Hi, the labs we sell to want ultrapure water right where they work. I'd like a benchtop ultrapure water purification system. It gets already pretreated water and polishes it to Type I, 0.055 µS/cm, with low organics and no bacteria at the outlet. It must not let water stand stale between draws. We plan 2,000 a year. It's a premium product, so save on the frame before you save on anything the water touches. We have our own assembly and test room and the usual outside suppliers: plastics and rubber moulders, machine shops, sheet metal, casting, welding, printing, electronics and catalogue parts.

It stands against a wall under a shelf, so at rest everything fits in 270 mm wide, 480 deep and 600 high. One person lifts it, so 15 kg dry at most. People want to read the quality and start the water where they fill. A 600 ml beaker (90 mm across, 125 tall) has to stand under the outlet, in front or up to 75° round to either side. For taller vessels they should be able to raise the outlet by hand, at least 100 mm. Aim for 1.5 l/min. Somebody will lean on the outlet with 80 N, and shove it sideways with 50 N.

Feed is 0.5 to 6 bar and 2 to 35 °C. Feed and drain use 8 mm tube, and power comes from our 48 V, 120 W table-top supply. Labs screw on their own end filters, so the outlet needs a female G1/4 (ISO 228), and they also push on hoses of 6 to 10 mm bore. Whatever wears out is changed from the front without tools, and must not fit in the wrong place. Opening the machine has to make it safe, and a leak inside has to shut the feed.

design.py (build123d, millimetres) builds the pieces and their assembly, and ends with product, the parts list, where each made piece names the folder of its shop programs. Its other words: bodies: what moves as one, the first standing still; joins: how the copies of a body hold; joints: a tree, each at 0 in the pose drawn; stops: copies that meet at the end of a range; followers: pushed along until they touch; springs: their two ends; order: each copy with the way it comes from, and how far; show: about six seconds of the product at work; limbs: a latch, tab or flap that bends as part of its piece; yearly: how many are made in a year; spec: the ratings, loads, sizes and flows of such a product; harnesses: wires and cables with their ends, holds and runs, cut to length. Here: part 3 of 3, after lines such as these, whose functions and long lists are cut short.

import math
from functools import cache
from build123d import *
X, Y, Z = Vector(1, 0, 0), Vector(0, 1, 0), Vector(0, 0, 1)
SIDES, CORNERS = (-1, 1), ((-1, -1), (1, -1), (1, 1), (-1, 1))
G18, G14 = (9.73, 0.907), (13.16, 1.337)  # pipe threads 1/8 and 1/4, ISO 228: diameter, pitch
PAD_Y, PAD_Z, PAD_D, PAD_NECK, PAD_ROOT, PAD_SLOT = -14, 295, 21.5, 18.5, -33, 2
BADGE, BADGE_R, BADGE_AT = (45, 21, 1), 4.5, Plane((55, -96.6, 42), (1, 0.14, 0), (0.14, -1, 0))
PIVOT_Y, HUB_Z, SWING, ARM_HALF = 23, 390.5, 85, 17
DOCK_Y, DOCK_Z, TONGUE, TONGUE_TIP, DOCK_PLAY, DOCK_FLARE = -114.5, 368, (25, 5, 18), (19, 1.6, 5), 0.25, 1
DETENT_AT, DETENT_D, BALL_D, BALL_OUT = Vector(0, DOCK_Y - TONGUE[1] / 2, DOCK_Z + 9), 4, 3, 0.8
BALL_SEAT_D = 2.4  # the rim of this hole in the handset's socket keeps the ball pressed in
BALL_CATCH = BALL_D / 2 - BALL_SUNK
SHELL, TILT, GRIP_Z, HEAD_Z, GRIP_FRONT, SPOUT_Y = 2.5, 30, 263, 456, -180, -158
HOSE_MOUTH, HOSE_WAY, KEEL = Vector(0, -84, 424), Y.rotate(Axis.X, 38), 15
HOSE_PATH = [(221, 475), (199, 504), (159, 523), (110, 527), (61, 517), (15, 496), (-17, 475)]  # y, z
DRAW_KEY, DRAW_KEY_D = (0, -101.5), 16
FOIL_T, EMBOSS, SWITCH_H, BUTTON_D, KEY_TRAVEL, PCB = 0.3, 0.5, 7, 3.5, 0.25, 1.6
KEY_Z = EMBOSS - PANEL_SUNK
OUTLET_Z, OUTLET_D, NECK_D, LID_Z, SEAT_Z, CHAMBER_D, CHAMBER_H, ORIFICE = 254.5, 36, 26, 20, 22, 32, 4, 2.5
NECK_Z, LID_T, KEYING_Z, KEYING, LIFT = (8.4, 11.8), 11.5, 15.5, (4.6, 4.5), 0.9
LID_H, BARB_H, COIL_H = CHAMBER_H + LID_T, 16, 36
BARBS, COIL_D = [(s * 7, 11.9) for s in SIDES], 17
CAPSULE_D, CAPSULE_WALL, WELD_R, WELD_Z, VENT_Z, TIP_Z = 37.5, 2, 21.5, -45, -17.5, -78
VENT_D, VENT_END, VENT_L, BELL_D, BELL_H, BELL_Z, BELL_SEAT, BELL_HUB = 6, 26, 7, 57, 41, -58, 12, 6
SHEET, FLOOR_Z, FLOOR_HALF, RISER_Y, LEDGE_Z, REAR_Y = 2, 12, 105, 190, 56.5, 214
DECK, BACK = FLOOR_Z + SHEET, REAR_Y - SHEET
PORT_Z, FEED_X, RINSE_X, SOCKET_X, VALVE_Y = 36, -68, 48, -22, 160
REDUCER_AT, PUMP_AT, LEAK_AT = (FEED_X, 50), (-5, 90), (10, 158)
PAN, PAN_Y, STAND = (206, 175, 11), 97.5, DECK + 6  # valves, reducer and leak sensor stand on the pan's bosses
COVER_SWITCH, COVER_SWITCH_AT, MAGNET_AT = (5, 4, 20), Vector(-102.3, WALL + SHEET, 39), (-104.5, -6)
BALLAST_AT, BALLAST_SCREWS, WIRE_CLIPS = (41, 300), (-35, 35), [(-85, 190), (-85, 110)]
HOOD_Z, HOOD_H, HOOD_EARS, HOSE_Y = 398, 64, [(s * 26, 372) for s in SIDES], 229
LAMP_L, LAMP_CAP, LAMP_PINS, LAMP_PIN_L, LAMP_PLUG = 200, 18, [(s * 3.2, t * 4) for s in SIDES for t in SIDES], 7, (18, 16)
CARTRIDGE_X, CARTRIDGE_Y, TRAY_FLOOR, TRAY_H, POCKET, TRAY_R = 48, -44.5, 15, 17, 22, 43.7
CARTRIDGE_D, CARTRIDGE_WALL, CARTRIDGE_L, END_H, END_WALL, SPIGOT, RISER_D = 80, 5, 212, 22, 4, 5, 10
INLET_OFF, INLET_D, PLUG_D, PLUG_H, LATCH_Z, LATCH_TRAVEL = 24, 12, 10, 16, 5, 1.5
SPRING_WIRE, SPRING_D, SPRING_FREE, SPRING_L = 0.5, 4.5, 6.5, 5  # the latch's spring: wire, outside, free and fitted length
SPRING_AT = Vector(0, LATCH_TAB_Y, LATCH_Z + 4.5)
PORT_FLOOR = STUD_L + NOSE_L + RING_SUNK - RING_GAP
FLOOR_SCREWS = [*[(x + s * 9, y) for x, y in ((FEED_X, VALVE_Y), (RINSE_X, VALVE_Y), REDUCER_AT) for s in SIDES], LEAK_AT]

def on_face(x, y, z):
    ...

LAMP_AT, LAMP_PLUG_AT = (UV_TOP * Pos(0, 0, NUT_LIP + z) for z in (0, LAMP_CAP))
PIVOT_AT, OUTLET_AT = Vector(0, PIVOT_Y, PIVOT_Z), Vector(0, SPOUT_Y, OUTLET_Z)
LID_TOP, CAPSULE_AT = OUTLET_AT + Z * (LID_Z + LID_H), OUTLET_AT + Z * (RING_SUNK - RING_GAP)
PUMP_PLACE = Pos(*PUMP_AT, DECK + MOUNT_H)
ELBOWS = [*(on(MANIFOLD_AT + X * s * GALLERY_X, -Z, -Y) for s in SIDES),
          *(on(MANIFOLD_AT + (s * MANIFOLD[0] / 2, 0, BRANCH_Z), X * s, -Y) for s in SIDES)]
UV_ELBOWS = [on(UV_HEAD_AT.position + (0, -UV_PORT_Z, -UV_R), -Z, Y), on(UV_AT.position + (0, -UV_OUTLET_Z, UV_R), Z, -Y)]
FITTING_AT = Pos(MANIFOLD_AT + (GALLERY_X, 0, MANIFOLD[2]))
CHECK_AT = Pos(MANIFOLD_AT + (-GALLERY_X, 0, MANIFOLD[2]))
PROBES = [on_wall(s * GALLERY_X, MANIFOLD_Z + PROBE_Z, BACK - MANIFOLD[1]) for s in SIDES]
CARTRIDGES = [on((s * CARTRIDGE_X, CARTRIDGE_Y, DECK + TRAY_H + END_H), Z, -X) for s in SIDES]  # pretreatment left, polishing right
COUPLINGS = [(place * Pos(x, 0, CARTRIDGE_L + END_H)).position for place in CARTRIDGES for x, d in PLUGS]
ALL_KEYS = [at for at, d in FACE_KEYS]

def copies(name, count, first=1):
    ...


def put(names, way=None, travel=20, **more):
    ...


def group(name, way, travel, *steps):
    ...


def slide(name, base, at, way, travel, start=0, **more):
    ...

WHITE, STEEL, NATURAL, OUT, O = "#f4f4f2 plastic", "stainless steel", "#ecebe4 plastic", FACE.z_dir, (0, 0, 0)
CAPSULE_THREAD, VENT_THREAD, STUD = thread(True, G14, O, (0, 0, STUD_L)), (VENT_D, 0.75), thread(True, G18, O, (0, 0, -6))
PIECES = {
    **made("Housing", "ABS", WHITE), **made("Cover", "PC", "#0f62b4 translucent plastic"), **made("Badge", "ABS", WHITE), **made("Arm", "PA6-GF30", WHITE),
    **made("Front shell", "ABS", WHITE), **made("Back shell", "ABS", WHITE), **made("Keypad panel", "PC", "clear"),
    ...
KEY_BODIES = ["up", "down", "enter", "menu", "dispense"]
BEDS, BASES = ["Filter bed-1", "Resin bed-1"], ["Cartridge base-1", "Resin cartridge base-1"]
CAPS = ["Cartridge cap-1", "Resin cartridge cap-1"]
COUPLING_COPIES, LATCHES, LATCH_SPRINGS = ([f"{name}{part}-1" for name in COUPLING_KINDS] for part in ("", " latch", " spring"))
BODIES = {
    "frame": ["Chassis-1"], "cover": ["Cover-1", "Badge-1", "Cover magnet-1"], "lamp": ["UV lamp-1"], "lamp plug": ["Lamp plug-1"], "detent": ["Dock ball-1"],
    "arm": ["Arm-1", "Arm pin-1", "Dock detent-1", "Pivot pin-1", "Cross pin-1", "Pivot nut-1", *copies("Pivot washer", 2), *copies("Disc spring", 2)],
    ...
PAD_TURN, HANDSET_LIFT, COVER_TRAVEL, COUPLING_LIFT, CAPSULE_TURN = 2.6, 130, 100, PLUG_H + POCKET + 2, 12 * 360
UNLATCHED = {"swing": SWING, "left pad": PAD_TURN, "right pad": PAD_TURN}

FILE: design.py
OPENED = {**UNLATCHED, "cover": COVER_TRAVEL}
UNPLUGGED, LEAD_OFF = {"lamp plug.slide": LAMP_PIN_L + 1, "lamp plug.turn": -55}, (0, 0, 25)
JOINTS = [
    {"name": "swing", "type": "hinge", "on": "frame", "moves": "arm", "at": list(PIVOT_AT), "axis": [0, 0, 1],
     "range": [-SWING, SWING], "holds_by": ["Pivot washer-1", "Pivot bush-1"]},
    slide("handset", "arm", (0, DOCK_Y, DOCK_Z), Z, HANDSET_LIFT, comes_out=True, holds_by=["Dock ball-1", "Back shell-1"]),  # off its tongue it goes wherever the hose reaches
    slide("detent", "arm", DETENT_AT, Y, BALL_CATCH, start=BALL_CATCH - BALL_OUT),
    slide("plunger", "handset", OUTLET_AT + Z * SEAT_Z, Z, LIFT),
    *[slide(name, "handset", on_face(*at, KEY_Z).position, -OUT, KEY_TRAVEL) for name, at in zip(KEY_BODIES, ALL_KEYS)],
    {"name": "capsule", "type": "screw", "on": "handset", "moves": "capsule", "at": list(CAPSULE_AT),
     "axis": [0, 0, -1], "pitch": G14[1], "range": [0, CAPSULE_TURN], "comes_out": True},
    {"name": "vent", "type": "screw", "on": "capsule", "moves": "vent", "at": list(CAPSULE_AT + (0, VENT_END, VENT_Z)), "axis": [0, 1, 0],
     "pitch": VENT_THREAD[1], "range": [0, 10 * 360], "comes_out": True, "holds_by": ["Vent cap-1", "Capsule top-1"]},
    slide("bell", "capsule", CAPSULE_AT + Z * BELL_Z, -Z, 22, comes_out=True, holds_by=["Bell O-ring-1", "Bell-1"]),
    slide("cover", "frame", (0, 0, PAD_Z), -Y, COVER_TRAVEL, comes_out=True, after=UNLATCHED),
    # The plug is pulled off and held aside on its lead
    {"name": "lamp plug", "type": "turn-slide", "on": "frame", "moves": "lamp plug", "at": list(LAMP_PLUG_AT.position + LEAD_OFF), "axis": [0, -1, 0],
     "range": {"slide": [0, UNPLUGGED["lamp plug.slide"]], "turn": [UNPLUGGED["lamp plug.turn"], 0]}, "comes_out": True, "holds_by": "hand",
     "after": {**OPENED, "lamp plug.slide": LAMP_PIN_L + 1}},
    slide("lamp", "frame", LAMP_AT.position, -Y, LAMP_L + 5, comes_out=True, holds_by=["Lamp O-ring-1", "UV lamp-1"], after={**OPENED, **UNPLUGGED}),
    *[slide(f"latch {k}", f"coupling {k}", at + Z * LATCH_Z, Y, LATCH_TRAVEL, after=OPENED) for k, at in enumerate(COUPLINGS, 1)],
    # A coupling is latched on its plug; once pulled off it hangs on its tube
    *[slide(f"coupling {k}", "frame", at, Z, COUPLING_LIFT, loose=True, after={**OPENED, f"latch {k}": LATCH_TRAVEL}) for k, at in enumerate(COUPLINGS, 1)],
    *[slide(f"cartridge {k}", "frame", place.position, Z, POCKET + 1, loose=True,
            after={**OPENED, **{f"latch {n}": LATCH_TRAVEL for n in (2 * k - 1, 2 * k)}, **{f"coupling {n}": COUPLING_LIFT for n in (2 * k - 1, 2 * k)}})
      for k, place in enumerate(CARTRIDGES, 1)]]

JOINS = [
    *[[name, "Chassis-1", "press"] for name in copies("Clinch nut", 6) + copies("Standoff", 4)], *[[name, "Chassis-1", "glue"] for name in ("Cover switch-1", "Gutter-1", *copies("Wire clip", 2))],
    ["Badge-1", "Cover-1", "glue"], ["Cover magnet-1", "Cover-1", "glue"], ["Keypad panel-1", "Front shell-1", "glue"], ["Keypad foil-1", "Keypad panel-1", "glue"],
    ["Grommet-1", "Chassis-1", "snap"], ["Hose clip-1", "Hose outlet-1", "glue"], ["Hose clip-2", "Back shell-1", "glue"],  # cemented once they sit on the hose
    ["Arm pin-1", "Arm-1", "press"], ["Arm pin-1", "Pivot pin-1", "press"], ["Dock detent-1", "Arm-1", "press"], ["Cross pin-1", "Pivot pin-1", "press"],
    *[[name, "Pivot beam-1", "press"] for name in copies("Stop pin", 2) + copies("Pivot bush", 2)],
    ["Quartz sleeve-1", "Sleeve O-ring-1", "press"],  # the ring grips by its squeeze; with the nut off the sleeve slides out for cleaning
    ["UV foot-1", "UV tube-1", "weld"], ["UV head-1", "UV tube-1", "weld"], ["Valve lid-1", "Outlet-1", "weld"],  # TIG, before any seal goes in
    *[[name, "Handset board-1", "solder"] for name in ("Display-1", *copies("Switch", 5), *copies("Status LED", 2))],
    ["Capsule base-1", "Capsule top-1", "weld"], ["Filter membrane-1", "Capsule base-1", "weld"],  # these and the cartridges' are spin welds
    *[[a, b, "weld"] for k in (1, 2)
      for a, b in ((BASES[k - 1], f"Cartridge tube-{k}"), (CAPS[k - 1], f"Cartridge tube-{k}"), (f"Riser-{k}", CAPS[k - 1]))]]


def cartridge_steps(k):
    """The cartridge is filled upside down and welded shut. It is lowered into its pocket while its couplings are held up on their tubes."""
    hanging = [name for names in (COUPLING_COPIES, LATCHES, LATCH_SPRINGS) for name in names[2 * k - 2:2 * k]]
    steps = [put(CAPS[k - 1]), put(f"Riser-{k}", -Z), put(f"Cartridge tube-{k}", -Z), put(f"Filter screen-{2 * k}", -Z, CARTRIDGE_L),
             put(BEDS[k - 1], in_place="poured"), put(f"Filter screen-{2 * k - 1}", -Z), put(BASES[k - 1], -Z)]
    return [put(hanging, -Y, 30), {"group": f"cartridge {k}", "steps": steps},
            put(f"@cartridge {k}", path=[[0, 0, POCKET + 1], [0, -CARTRIDGE_D - 10, 0]], aside={name: [0, 0, COUPLING_LIFT] for name in hanging})]


ORDER = [
    put("Chassis-1"), put(copies("Clinch nut", 2), Z), put(copies("Clinch nut", 2, 3), Y),
    put(copies("Clinch nut", 2, 5), -Y), put(copies("Standoff", 4), Y), put("Grommet-1", Y),
    put(copies("Foot", 2, 3), -Z), put(copies("Foot screw", 2), -Z), put("Cover switch-1", Y), put("Drip pan-1", Z, 30), put("Gutter-1", Z), put("Power socket-1", Y, 30), put("Socket nut-1", -Y),
    put(["Feed valve-1", "Rinse valve-1"], -Y, 30), put("Leak sensor-1", Z),
    put("Pressure reducer-1", path=[[0, -17, 0], [0, 0, 30]]),  # it slides onto the feed tube before it is screwed down
    *group("pump", Z, 60, put("Pump-1"), put(copies("Pump mount", 4), -Z), put(copies("Pump nut", 4), Z)),
    put(copies("Pump nut", 4, 5), -Z), put(copies("Floor screw", len(FLOOR_SCREWS)), -Z),
    *group("manifold", -Y, 60, put("Manifold-1"), put(copies("Elbow", 2), -Z), put("Elbow-3", -X), put("Elbow-4", X),
           put(["Fitting-1", "Check valve-1"], Z), put(copies("Conductivity probe", 2), -Y, 30)),
    put(copies("Manifold screw", 2), Y), put(["Ballast-1", *copies("Wire clip", 2)], -Y),
    *group("UV unit", -Y, 60, put("UV tube-1"), put("UV foot-1", Y), put("UV head-1", -Y), put("Sleeve O-ring-1", -Y), put("Quartz sleeve-1", -Y, 220),
           put("UV nut-1", -Y), put("Lamp O-ring-1", -Y), put("UV elbow-1", -Z), put("UV elbow-2", Z)),
    put(copies("Wall screw", 4), Y),
    put("Main board-1", -Y), put(copies("Board screw", 4), -Y),
    *group("hose outlet", Y, 20, put("Hose outlet-1"), put("Hose clip-1", path=[[0, 0, -8], [0, -40, 0]])), put(copies("Outlet screw", 2), Y),
    put("Board guard-1", -Y, 50), put(copies("Guard screw", 2), Y),
    *group("housing", -Y, 320, put("Housing-1"),
           *group("pivot", -Z, 450, put("Pivot beam-1"), put("Pivot bush-1", -Z), put(["Pivot bush-2", *copies("Stop pin", 2)], Z),
                  *group("pin", Z, 45, put("Pivot pin-1"), put("Cross pin-1", Y)),
                  *[put(name, -Z, 25) for name in ("Pivot washer-1", "Disc spring-2", "Disc spring-1", "Pivot washer-2", "Pivot nut-1")]),
           put(copies("Tie bar", 2), Y, 220), put(copies("Beam screw", 4), -Y)),
    put(copies("Housing screw", 2), -Y), put(copies("Wall screw", 2, 5), Y), put("Tray-1", -Y, 110), put(copies("Foot", 2), -Z), put(copies("Tray screw", 2), -Z),
    *cartridge_steps(1), *cartridge_steps(2), put("UV lamp-1", -Y, LAMP_L + 10), put("Lamp plug-1", -Y),
    *group("cover", -Y, COVER_TRAVEL + 10, put("Cover-1"), put("Badge-1", BADGE_AT.z_dir), put("Cover magnet-1", Y)),
    *group("arm", Z, 40, put("Arm-1"), put(["Dock detent-1", "Dock ball-1"], -Y)), put("Arm pin-1", Y, 35),
    {"group": "handset", "steps": [put("Back shell-1"), put("Hose clip-2", -HOSE_WAY, 30),
           *group("valve", -Y, 40, put("Outlet-1"), put("Valve lid-1", Z), put(copies("Barb", 2), Z),
                  put("Solenoid O-ring-1", Z), put(["Solenoid-1", "Plunger-1", "Valve seal-1"], Z)),
           put("Front shell-1", -Y, 40), put(copies("Shell screw", 4), Y, 40),
           *group("keypad", OUT, 30, put("Keypad panel-1"), put("Keypad foil-1", OUT),
                  *group("handset board", -OUT, 20, put("Handset board-1"), put(["Display-1", *copies("Status LED", 2)], OUT),
                         *[put([f"Switch-{k}", f"Switch button-{k}"], OUT) for k in range(1, 6)]),
                  put(copies("Keypad screw", 4), -OUT))]},
    put("@handset", Z, 30, aside={"Dock ball-1": [0, BALL_CATCH, 0]}),
    *group("capsule", -Z, 20, put("Capsule base-1"), put("Filter membrane-1", Z), put("Capsule top-1", Z, 40), put("Vent cap-1", Y),
           put("Outlet O-ring-1", Z), put("Bell O-ring-1", -Z)), put("Bell-1", -Z, 30)]


def end(copy, by, at, out, **more):
    return {"on": copy, "by": by, "at": list(at), "out": list(out), **more}


def port(copy, at, out, **more):
    return end(copy, "fitting", at, out, **more)


def lead(copy, at, out):
    return end(copy, "lead", at, out, row=list(Z if out.X else X))


def main_board(ref):
    return {"board": "Main board-1", "ref": ref}


def water_tube(a, b):
    return {"kind": "PE hose 6x4", "d": 6, "from": a, "to": b}


WIRED = "Outlet screw-2"


def tubing(name, a, b, length, *points, after=WIRED):
    return {"name": name, "after": after, "ends": {"in": a, "out": b}, "runs": [["in", length, *points, "out"]], "cables": [water_tube("in", "out")]}


ELBOW_PORTS = [port(f"Elbow-{k}", (place * Pos(21, 0, 14)).position, -Y) for k, place in enumerate(ELBOWS, 1)]
UV_PORTS = [port(f"UV elbow-{k}", (place * Pos(21, 0, 14)).position, way) for k, place, way in zip((1, 2), UV_ELBOWS, (Y, -Y))]
COUPLING_PORTS = [port(name, at + (0, 26, 22), Y) for name, at in zip(COUPLING_COPIES, COUPLINGS)]
PUMP_FOOT, COIL_Z = PUMP_PLACE.position, STAND + 62
HARNESSES = [
    tubing("Feed", port("Feed valve-1", (FEED_X, VALVE_Y - 40, PORT_Z), -Y), port("Pressure reducer-1", (FEED_X, REDUCER_AT[1] + 36, PORT_Z), Y), 34,
           after="Pressure reducer-1"),
    tubing("To pretreatment", port("Pressure reducer-1", (FEED_X - 22, REDUCER_AT[1], STAND + 42), Z), COUPLING_PORTS[0], 329, [-88, 70, 200], [-75, 50, 300]),
    tubing("From pretreatment", COUPLING_PORTS[1], ELBOW_PORTS[0], 295, [-45, 45, 300], [-25, 110, 175]),
    tubing("To pump", ELBOW_PORTS[2], port("Pump-1", PUMP_FOOT + (-31, -45, 56), Z), 225, [-50, 100, 200], [-42, 50, 140]),
    tubing("To UV unit", port("Pump-1", PUMP_FOOT + (44, -45, 32), X), UV_PORTS[0], 296, [78, 55, 90], [82, 74, 250]),
    tubing("To polishing", UV_PORTS[1], COUPLING_PORTS[2], 240, [80, 135, 371], [45, 85, 345], [28, 40, 320]),
    tubing("From polishing", COUPLING_PORTS[3], ELBOW_PORTS[1], 295, [45, 45, 300], [25, 110, 175]),
    tubing("Rinse", ELBOW_PORTS[3], port("Rinse valve-1", (RINSE_X, VALVE_Y - 40, PORT_Z), -Y), 275, [50, 110, 190], [52, 72, 90]),
    {"name": "Supply and loads", "after": WIRED,
     "ends": {"supply": main_board("J1"), "loads": main_board("J2"),
              "socket": lead("Power socket-1", (SOCKET_X, RISER_Y - 18, PORT_Z), -Y),
              "pump": lead("Pump-1", PUMP_FOOT + (0, 45, 45), Y), "feed": lead("Feed valve-1", (FEED_X, VALVE_Y, COIL_Z), Z),
              "rinse": lead("Rinse valve-1", (RINSE_X, VALVE_Y, COIL_Z), Z),
              "leak": lead("Leak sensor-1", (*LEAK_AT, STAND + 11), Z), "cover": lead("Cover switch-1", COVER_SWITCH_AT + (0, COVER_SWITCH[1], 6), Y)},
     "holds": {**{f"clip {k}": {"by": f"Wire clip-{k}", "at": [x, BACK - 5.5, z], "along": [0, 0, -1]} for k, (x, z) in enumerate(WIRE_CLIPS, 1)},
               "plugs": {"at": [-85, 195, 222], "along": [0, 0, -1]}, "fork": {"at": [-35, 185, 85], "along": [1, 0, 0]}},
     "runs": [["supply", 40, "plugs", 36, "clip 1", 84, "clip 2", 70, "fork"], ["plugs", 42, "loads"], ["clip 2", 66, "feed"], ["clip 2", 225, [-100, 150, 80], [-104, 60, 48], "cover"],
              *[["fork", length, name] for name, length in (("socket", 65), ("pump", 65), ("leak", 90), ("rinse", 105))]],
     "wires": [["VIN", "socket.1", "supply.1", "AWG20 red", 1.3], ["GND", "socket.2", "supply.2", "AWG20 black", 1.3],
               ["LEAK", "loads.7", "leak.1", "AWG26 white"], ["GND", "loads.8", "leak.2", "AWG26 black"],
               ["COVER", "loads.9", "cover.1", "AWG26 yellow", 0.04], ["GND", "loads.10", "cover.2", "AWG26 black", 0.04],
               *[wire for k, (name, amps) in enumerate((("pump", 0.63), ("feed", 0.1), ("rinse", 0.1))) for wire in (
                   ["LOAD48", f"loads.{2 * k + 1}", name + ".1", "AWG24 red", amps], [name.upper(), f"loads.{2 * k + 2}", name + ".2", "AWG24 blue", amps])]]},
    {"name": "Probes", "after": WIRED, "ends": {"board": main_board("J3"),
        **{f"probe{k}": lead(f"Conductivity probe-{k}", (place * Pos(0, 0, 24)).position, -Y) for k, place in enumerate(PROBES, 1)}},
     "runs": [["board", 110, [-42, 178, 236], [-30, 150, 218], "probe1"], ["board", 135, [-38, 178, 236], [-10, 140, 218], "probe2"]],
     "wires": [[f"{net}{k}", f"board.{4 * k - 4 + pin}", f"probe{k}.{pin}", "AWG26 " + colour] for k in (1, 2)
               for pin, (net, colour) in enumerate((("CELL", "white"), ("SUM", "brown"), ("NTC", "green"), ("SUM", "yellow")), 1)]},
    {"name": "Ballast", "after": WIRED, "ends": {"board": main_board("J4"), "ballast": lead("Ballast-1", (BALLAST_AT[0] - 16, BACK - 9, BALLAST_AT[1] + 20), -X)},
     "runs": [["board", 55, "ballast"]],
     "wires": [["LOAD48", "board.1", "ballast.1", "AWG24 red", 0.3], ["UV", "board.2", "ballast.2", "AWG24 blue", 0.3]]},
    {"name": "Lamp", "after": WIRED, "ends": {"ballast": lead("Ballast-1", (BALLAST_AT[0] + 8, BACK - 22, BALLAST_AT[1] + 30), -Y),
                                              "lamp": end("UV lamp-1", "mould", (LAMP_PLUG_AT * Pos(-LAMP_PLUG[0] / 2, 0, 11)).position, -X, drawn="Lamp plug-1", row=[0, 0, 1])},
     "runs": [["ballast", 290, [50, 110, 315], [52, 20, 338], [54, -25, 340], "lamp"]], "wires": [[f"LAMP{k}", f"ballast.{k}", f"lamp.{k}", "AWG24 600 V white", 0.3] for k in (1, 2)]},
    # The water circulates through the hose; its far ends go on before the handset's shells close
    {"name": "Hose", "after": WIRED,
     "ends": {"main": main_board("J5"), "flow": port("Fitting-1", FITTING_AT.position + Z * 19, Z), "return": port("Check valve-1", CHECK_AT.position + Z * 36, Z),
              "keypad": {"board": "Handset board-1", "ref": "J1"},
              **{name: port(f"Barb-{k}", LID_TOP + (*BARBS[k - 1], BARB_H), Z, after="Barb-2") for k, name in ((1, "left"), (2, "right"))}},
     "holds": {"fork": {"at": [0, 212, 358], "along": [0, 0.6, 0.8]}, "branch": {"at": list(HOSE_MOUTH - HOSE_WAY * 22), "along": list(-HOSE_WAY)},
               "outlet": {"by": "Hose outlet-1", "at": [0, HOSE_Y, HOOD_Z - 1.5], "along": [0, 0, 1]},
               "handset": {"by": "Back shell-1", "at": list(HOSE_MOUTH - HOSE_WAY * SHELL / 2), "along": list(-HOSE_WAY)}},
     "runs": [["main", 42, "fork", 43, "outlet"], ["fork", 120, "flow"], ["fork", 100, "return"],
              {"via": ["outlet", 423, *[[0, y, z] for y, z in HOSE_PATH], "handset"], "cover": "white conduit 17"},
              {"via": ["handset", 21, "branch"], "cover": "ties"},  # the cable is tied to the tubes, so that their union nuts take a pull and its plug does not
              ["branch", 65, [12, -122, 398], "keypad"], ["branch", 125, [-5, -135, 375], "left"], ["branch", 125, [4, -135, 375], "right"]],
     "cables": [water_tube("flow", "right"), water_tube("return", "left"),
                {"kind": "4x0.14 flex cable", "d": 3.9, "from": "main", "to": "keypad",
                 "cores": [["+5V", "1", "1", "red", 1.1], ["GND", "2", "2", "black", 1.1], ["TX>RX", "3", "3", "white"], ["RX>TX", "4", "4", "green"]]}]},
    {"name": "Solenoid", "after": "@valve", "ends": {"board": {"board": "Handset board-1", "ref": "J2"}, "coil": lead("Solenoid-1", LID_TOP + (-3, -3, COIL_H), Z)},
     "runs": [["board", 62, "coil"]], "wires": [["+5V", "board.1", "coil.1", "AWG26 red", 1], ["VALVE", "board.2", "coil.2", "AWG26 blue", 1]]}]


def act(name, joint, grip, at, by, *curve, **more):
    return {"act": name, "joint": joint, "from": curve[0][0], "to": curve[-1][0], "grip": grip, "at": list(at),
            "by": by, "curve": [list(point) for point in curve], "source": "worked", **more}


ACTS = [
    act("swing the arm", "swing", "Arm-1", (0, -90, 380), [["Pivot washer-1", "Pivot bush-1"], "Disc spring-1", "Disc spring-2", "hose"], (0, 9), (2, 8), (SWING, 10)),
    act("key press", "dispense", "Switch button-5", on_face(*DRAW_KEY, KEY_Z).position, ["switch dome", "embossed foil"], (0, 0.5), (0.12, 3), (0.2, 2.6), (KEY_TRAVEL, 4)),
    act("lift", "handset", "Front shell-1", (0, GRIP_FRONT, 300), [["Dock ball-1", "Back shell-1"], "Dock detent-1"],
        (0, 4.5), (0.1, 12), (BALL_SEAT_D / 2, 6.5), (TONGUE[2], 4.7), (HANDSET_LIFT, 6)),  # off the tongue, the hand bears the weight and bends the hose
    act("press a release pad", "right pad", "Cover-1", (113, PAD_Y, PAD_Z), [], (0, 0), (PAD_TURN, 12)),
    act("draw off the cover", "cover", "Cover-1", (113, -10, 250), [["Cover-1", "Housing-1"]], (0, 2.5), (25, 2), (COVER_TRAVEL, 2)),
    act("press a coupling's latch", "latch 1", LATCHES[0], COUPLINGS[0] + SPRING_AT - Y, [LATCH_SPRINGS[0]], (0, 4), (LATCH_TRAVEL, 8)),
    act("pull off a coupling", "coupling 1", COUPLING_COPIES[0], COUPLINGS[0] + Z * 22, ["bought coupling's seal"],
        (0, 25), (2, 15), (8, 12), (10, 1), (COUPLING_LIFT, 1), hold="Cartridge tube-1"),
    act("lift out a cartridge", "cartridge 1", "Cartridge tube-1", CARTRIDGES[0].position + (-CARTRIDGE_D / 2, 0, 140), [], (0, 9), (POCKET + 1, 9)),
    act("draw out the lamp", "lamp", "UV lamp-1", (LAMP_AT * Pos(0, -11, LAMP_CAP / 2)).position, [["Lamp O-ring-1", "UV lamp-1"]], (0, 14), (3, 12), (5, 0.5), (LAMP_L + 5, 0.3)),
    act("pull off the bell", "bell", "Bell-1", CAPSULE_AT + (BELL_D / 2, 0, BELL_Z - 30), [["Bell O-ring-1", "Bell-1"]], (0, 8),
        (1, 6), (BELL_HUB / 2 - 1, 5), (BELL_HUB / 2 + 1, 0.2), (22, 0.1), hold="Capsule top-1"),
    act("screw in the capsule", "capsule", "Capsule top-1", CAPSULE_AT + (CAPSULE_D / 2, 0, -30),
        [["Outlet O-ring-1", "Outlet-1"]], (2700, 10), (110, 20), (0, 400), hold="Front shell-1"),
    act("vent the capsule", "vent", "Vent cap-1", CAPSULE_AT + (4.5, VENT_END + 0.5, VENT_Z),
        [["Vent cap-1", "Capsule top-1"]], (0, 50), (30, 5), (180, 3), hold="Capsule top-1")]
WETTED = ["Manifold-1", "UV foot-1", "UV tube-1", "UV head-1", "Quartz sleeve-1", "Sleeve O-ring-1", "Outlet-1", "Valve lid-1",
          "Valve seal-1", "Solenoid O-ring-1", "Outlet O-ring-1", "Capsule top-1", "Capsule base-1", "Vent cap-1",
          "Feed valve-1", "Rinse valve-1", "Pressure reducer-1", "Pump-1", "Check valve-1", "Solenoid-1", "Plunger-1",
          "Filter membrane-1", *BEDS, *BASES, *CAPS, *COUPLING_COPIES, "Fitting-1", *copies("Elbow", 4), *copies("Filter screen", 4),
          *[f"{name}-{k}" for name in ("Cartridge tube", "Riser", "UV elbow", "Barb", "Conductivity probe") for k in (1, 2)]]

product = {
    "name": "Benchtop ultrapure water system", "yearly": 2000, "pieces": PIECES, "bodies": BODIES, "joins": JOINS, "joints": JOINTS, "order": ORDER,
    "stops": [{"joint": "swing", "at": s * SWING, "between": ["Cross pin-1", f"Stop pin-{k}"]} for k, s in enumerate(SIDES, 1)],
    "limbs": [{"name": name, "of": "Cover-1", "box": [[min(s * 100, s * 120), PAD_ROOT, PAD_Z - 11], [max(s * 100, s * 120), 12, PAD_Z + 11]],
               "at": [s * 108.5, PAD_ROOT, PAD_Z], "axis": [0, 0, s], "range": [0, PAD_TURN]}
              for name, s in (("left pad", -1), ("right pad", 1))],
    "followers": [{"joint": "detent", "between": ["Dock ball-1", "Back shell-1"], "toward": -1}],
    "springs": [{"copy": name, "from": [f"latch {k}", list(at + SPRING_AT)], "to": [f"coupling {k}", list(at + SPRING_AT + Y * SPRING_L)]}
                for k, (name, at) in enumerate(zip(LATCH_SPRINGS, COUPLINGS), 1)],
    "show": [{"move": {"swing": SWING}, "seconds": 1.5}, {"move": {"dispense": KEY_TRAVEL, "plunger": LIFT}, "seconds": 0.4},
             {"light": True, "seconds": 1}, {"move": {"dispense": 0, "plunger": 0}, "seconds": 0.4},
             {"move": {"swing": -45}, "seconds": 1.8}, {"move": {"swing": 0}, "seconds": 1}],
    "harnesses": HARNESSES,
    "spec": {"size": [240, 435, None], "volts": 48, "watts": 120, "bar": 6, "range_c": [2, 35], "meets": ["water"],
             "wetted": WETTED, "acts": ACTS, "mates": [["Outlet-1", "G1/4"], ["Capsule top-1", "G1/4"]],
             "loads": [*({"in": name, "bar": 6} for name in ("UV tube-1", "Cartridge tube-1", "Manifold-1")),
                       {"on": "Arm-1", "newtons": 80, "way": [0, 0, -1], "at": [0, DOCK_Y, DOCK_Z]}, {"joint": "swing", "newton_metres": 9}],
             "flows": [{"of": "water", "bar": 6, "in": list(LID_TOP + (*BARBS[1], 9)), "out": list(OUTLET_AT + Z * (PORT_FLOOR - 2)),
                        "open": {"plunger": LIFT}, "shut": {"plunger": 0}, "bore": 2.5}]}}
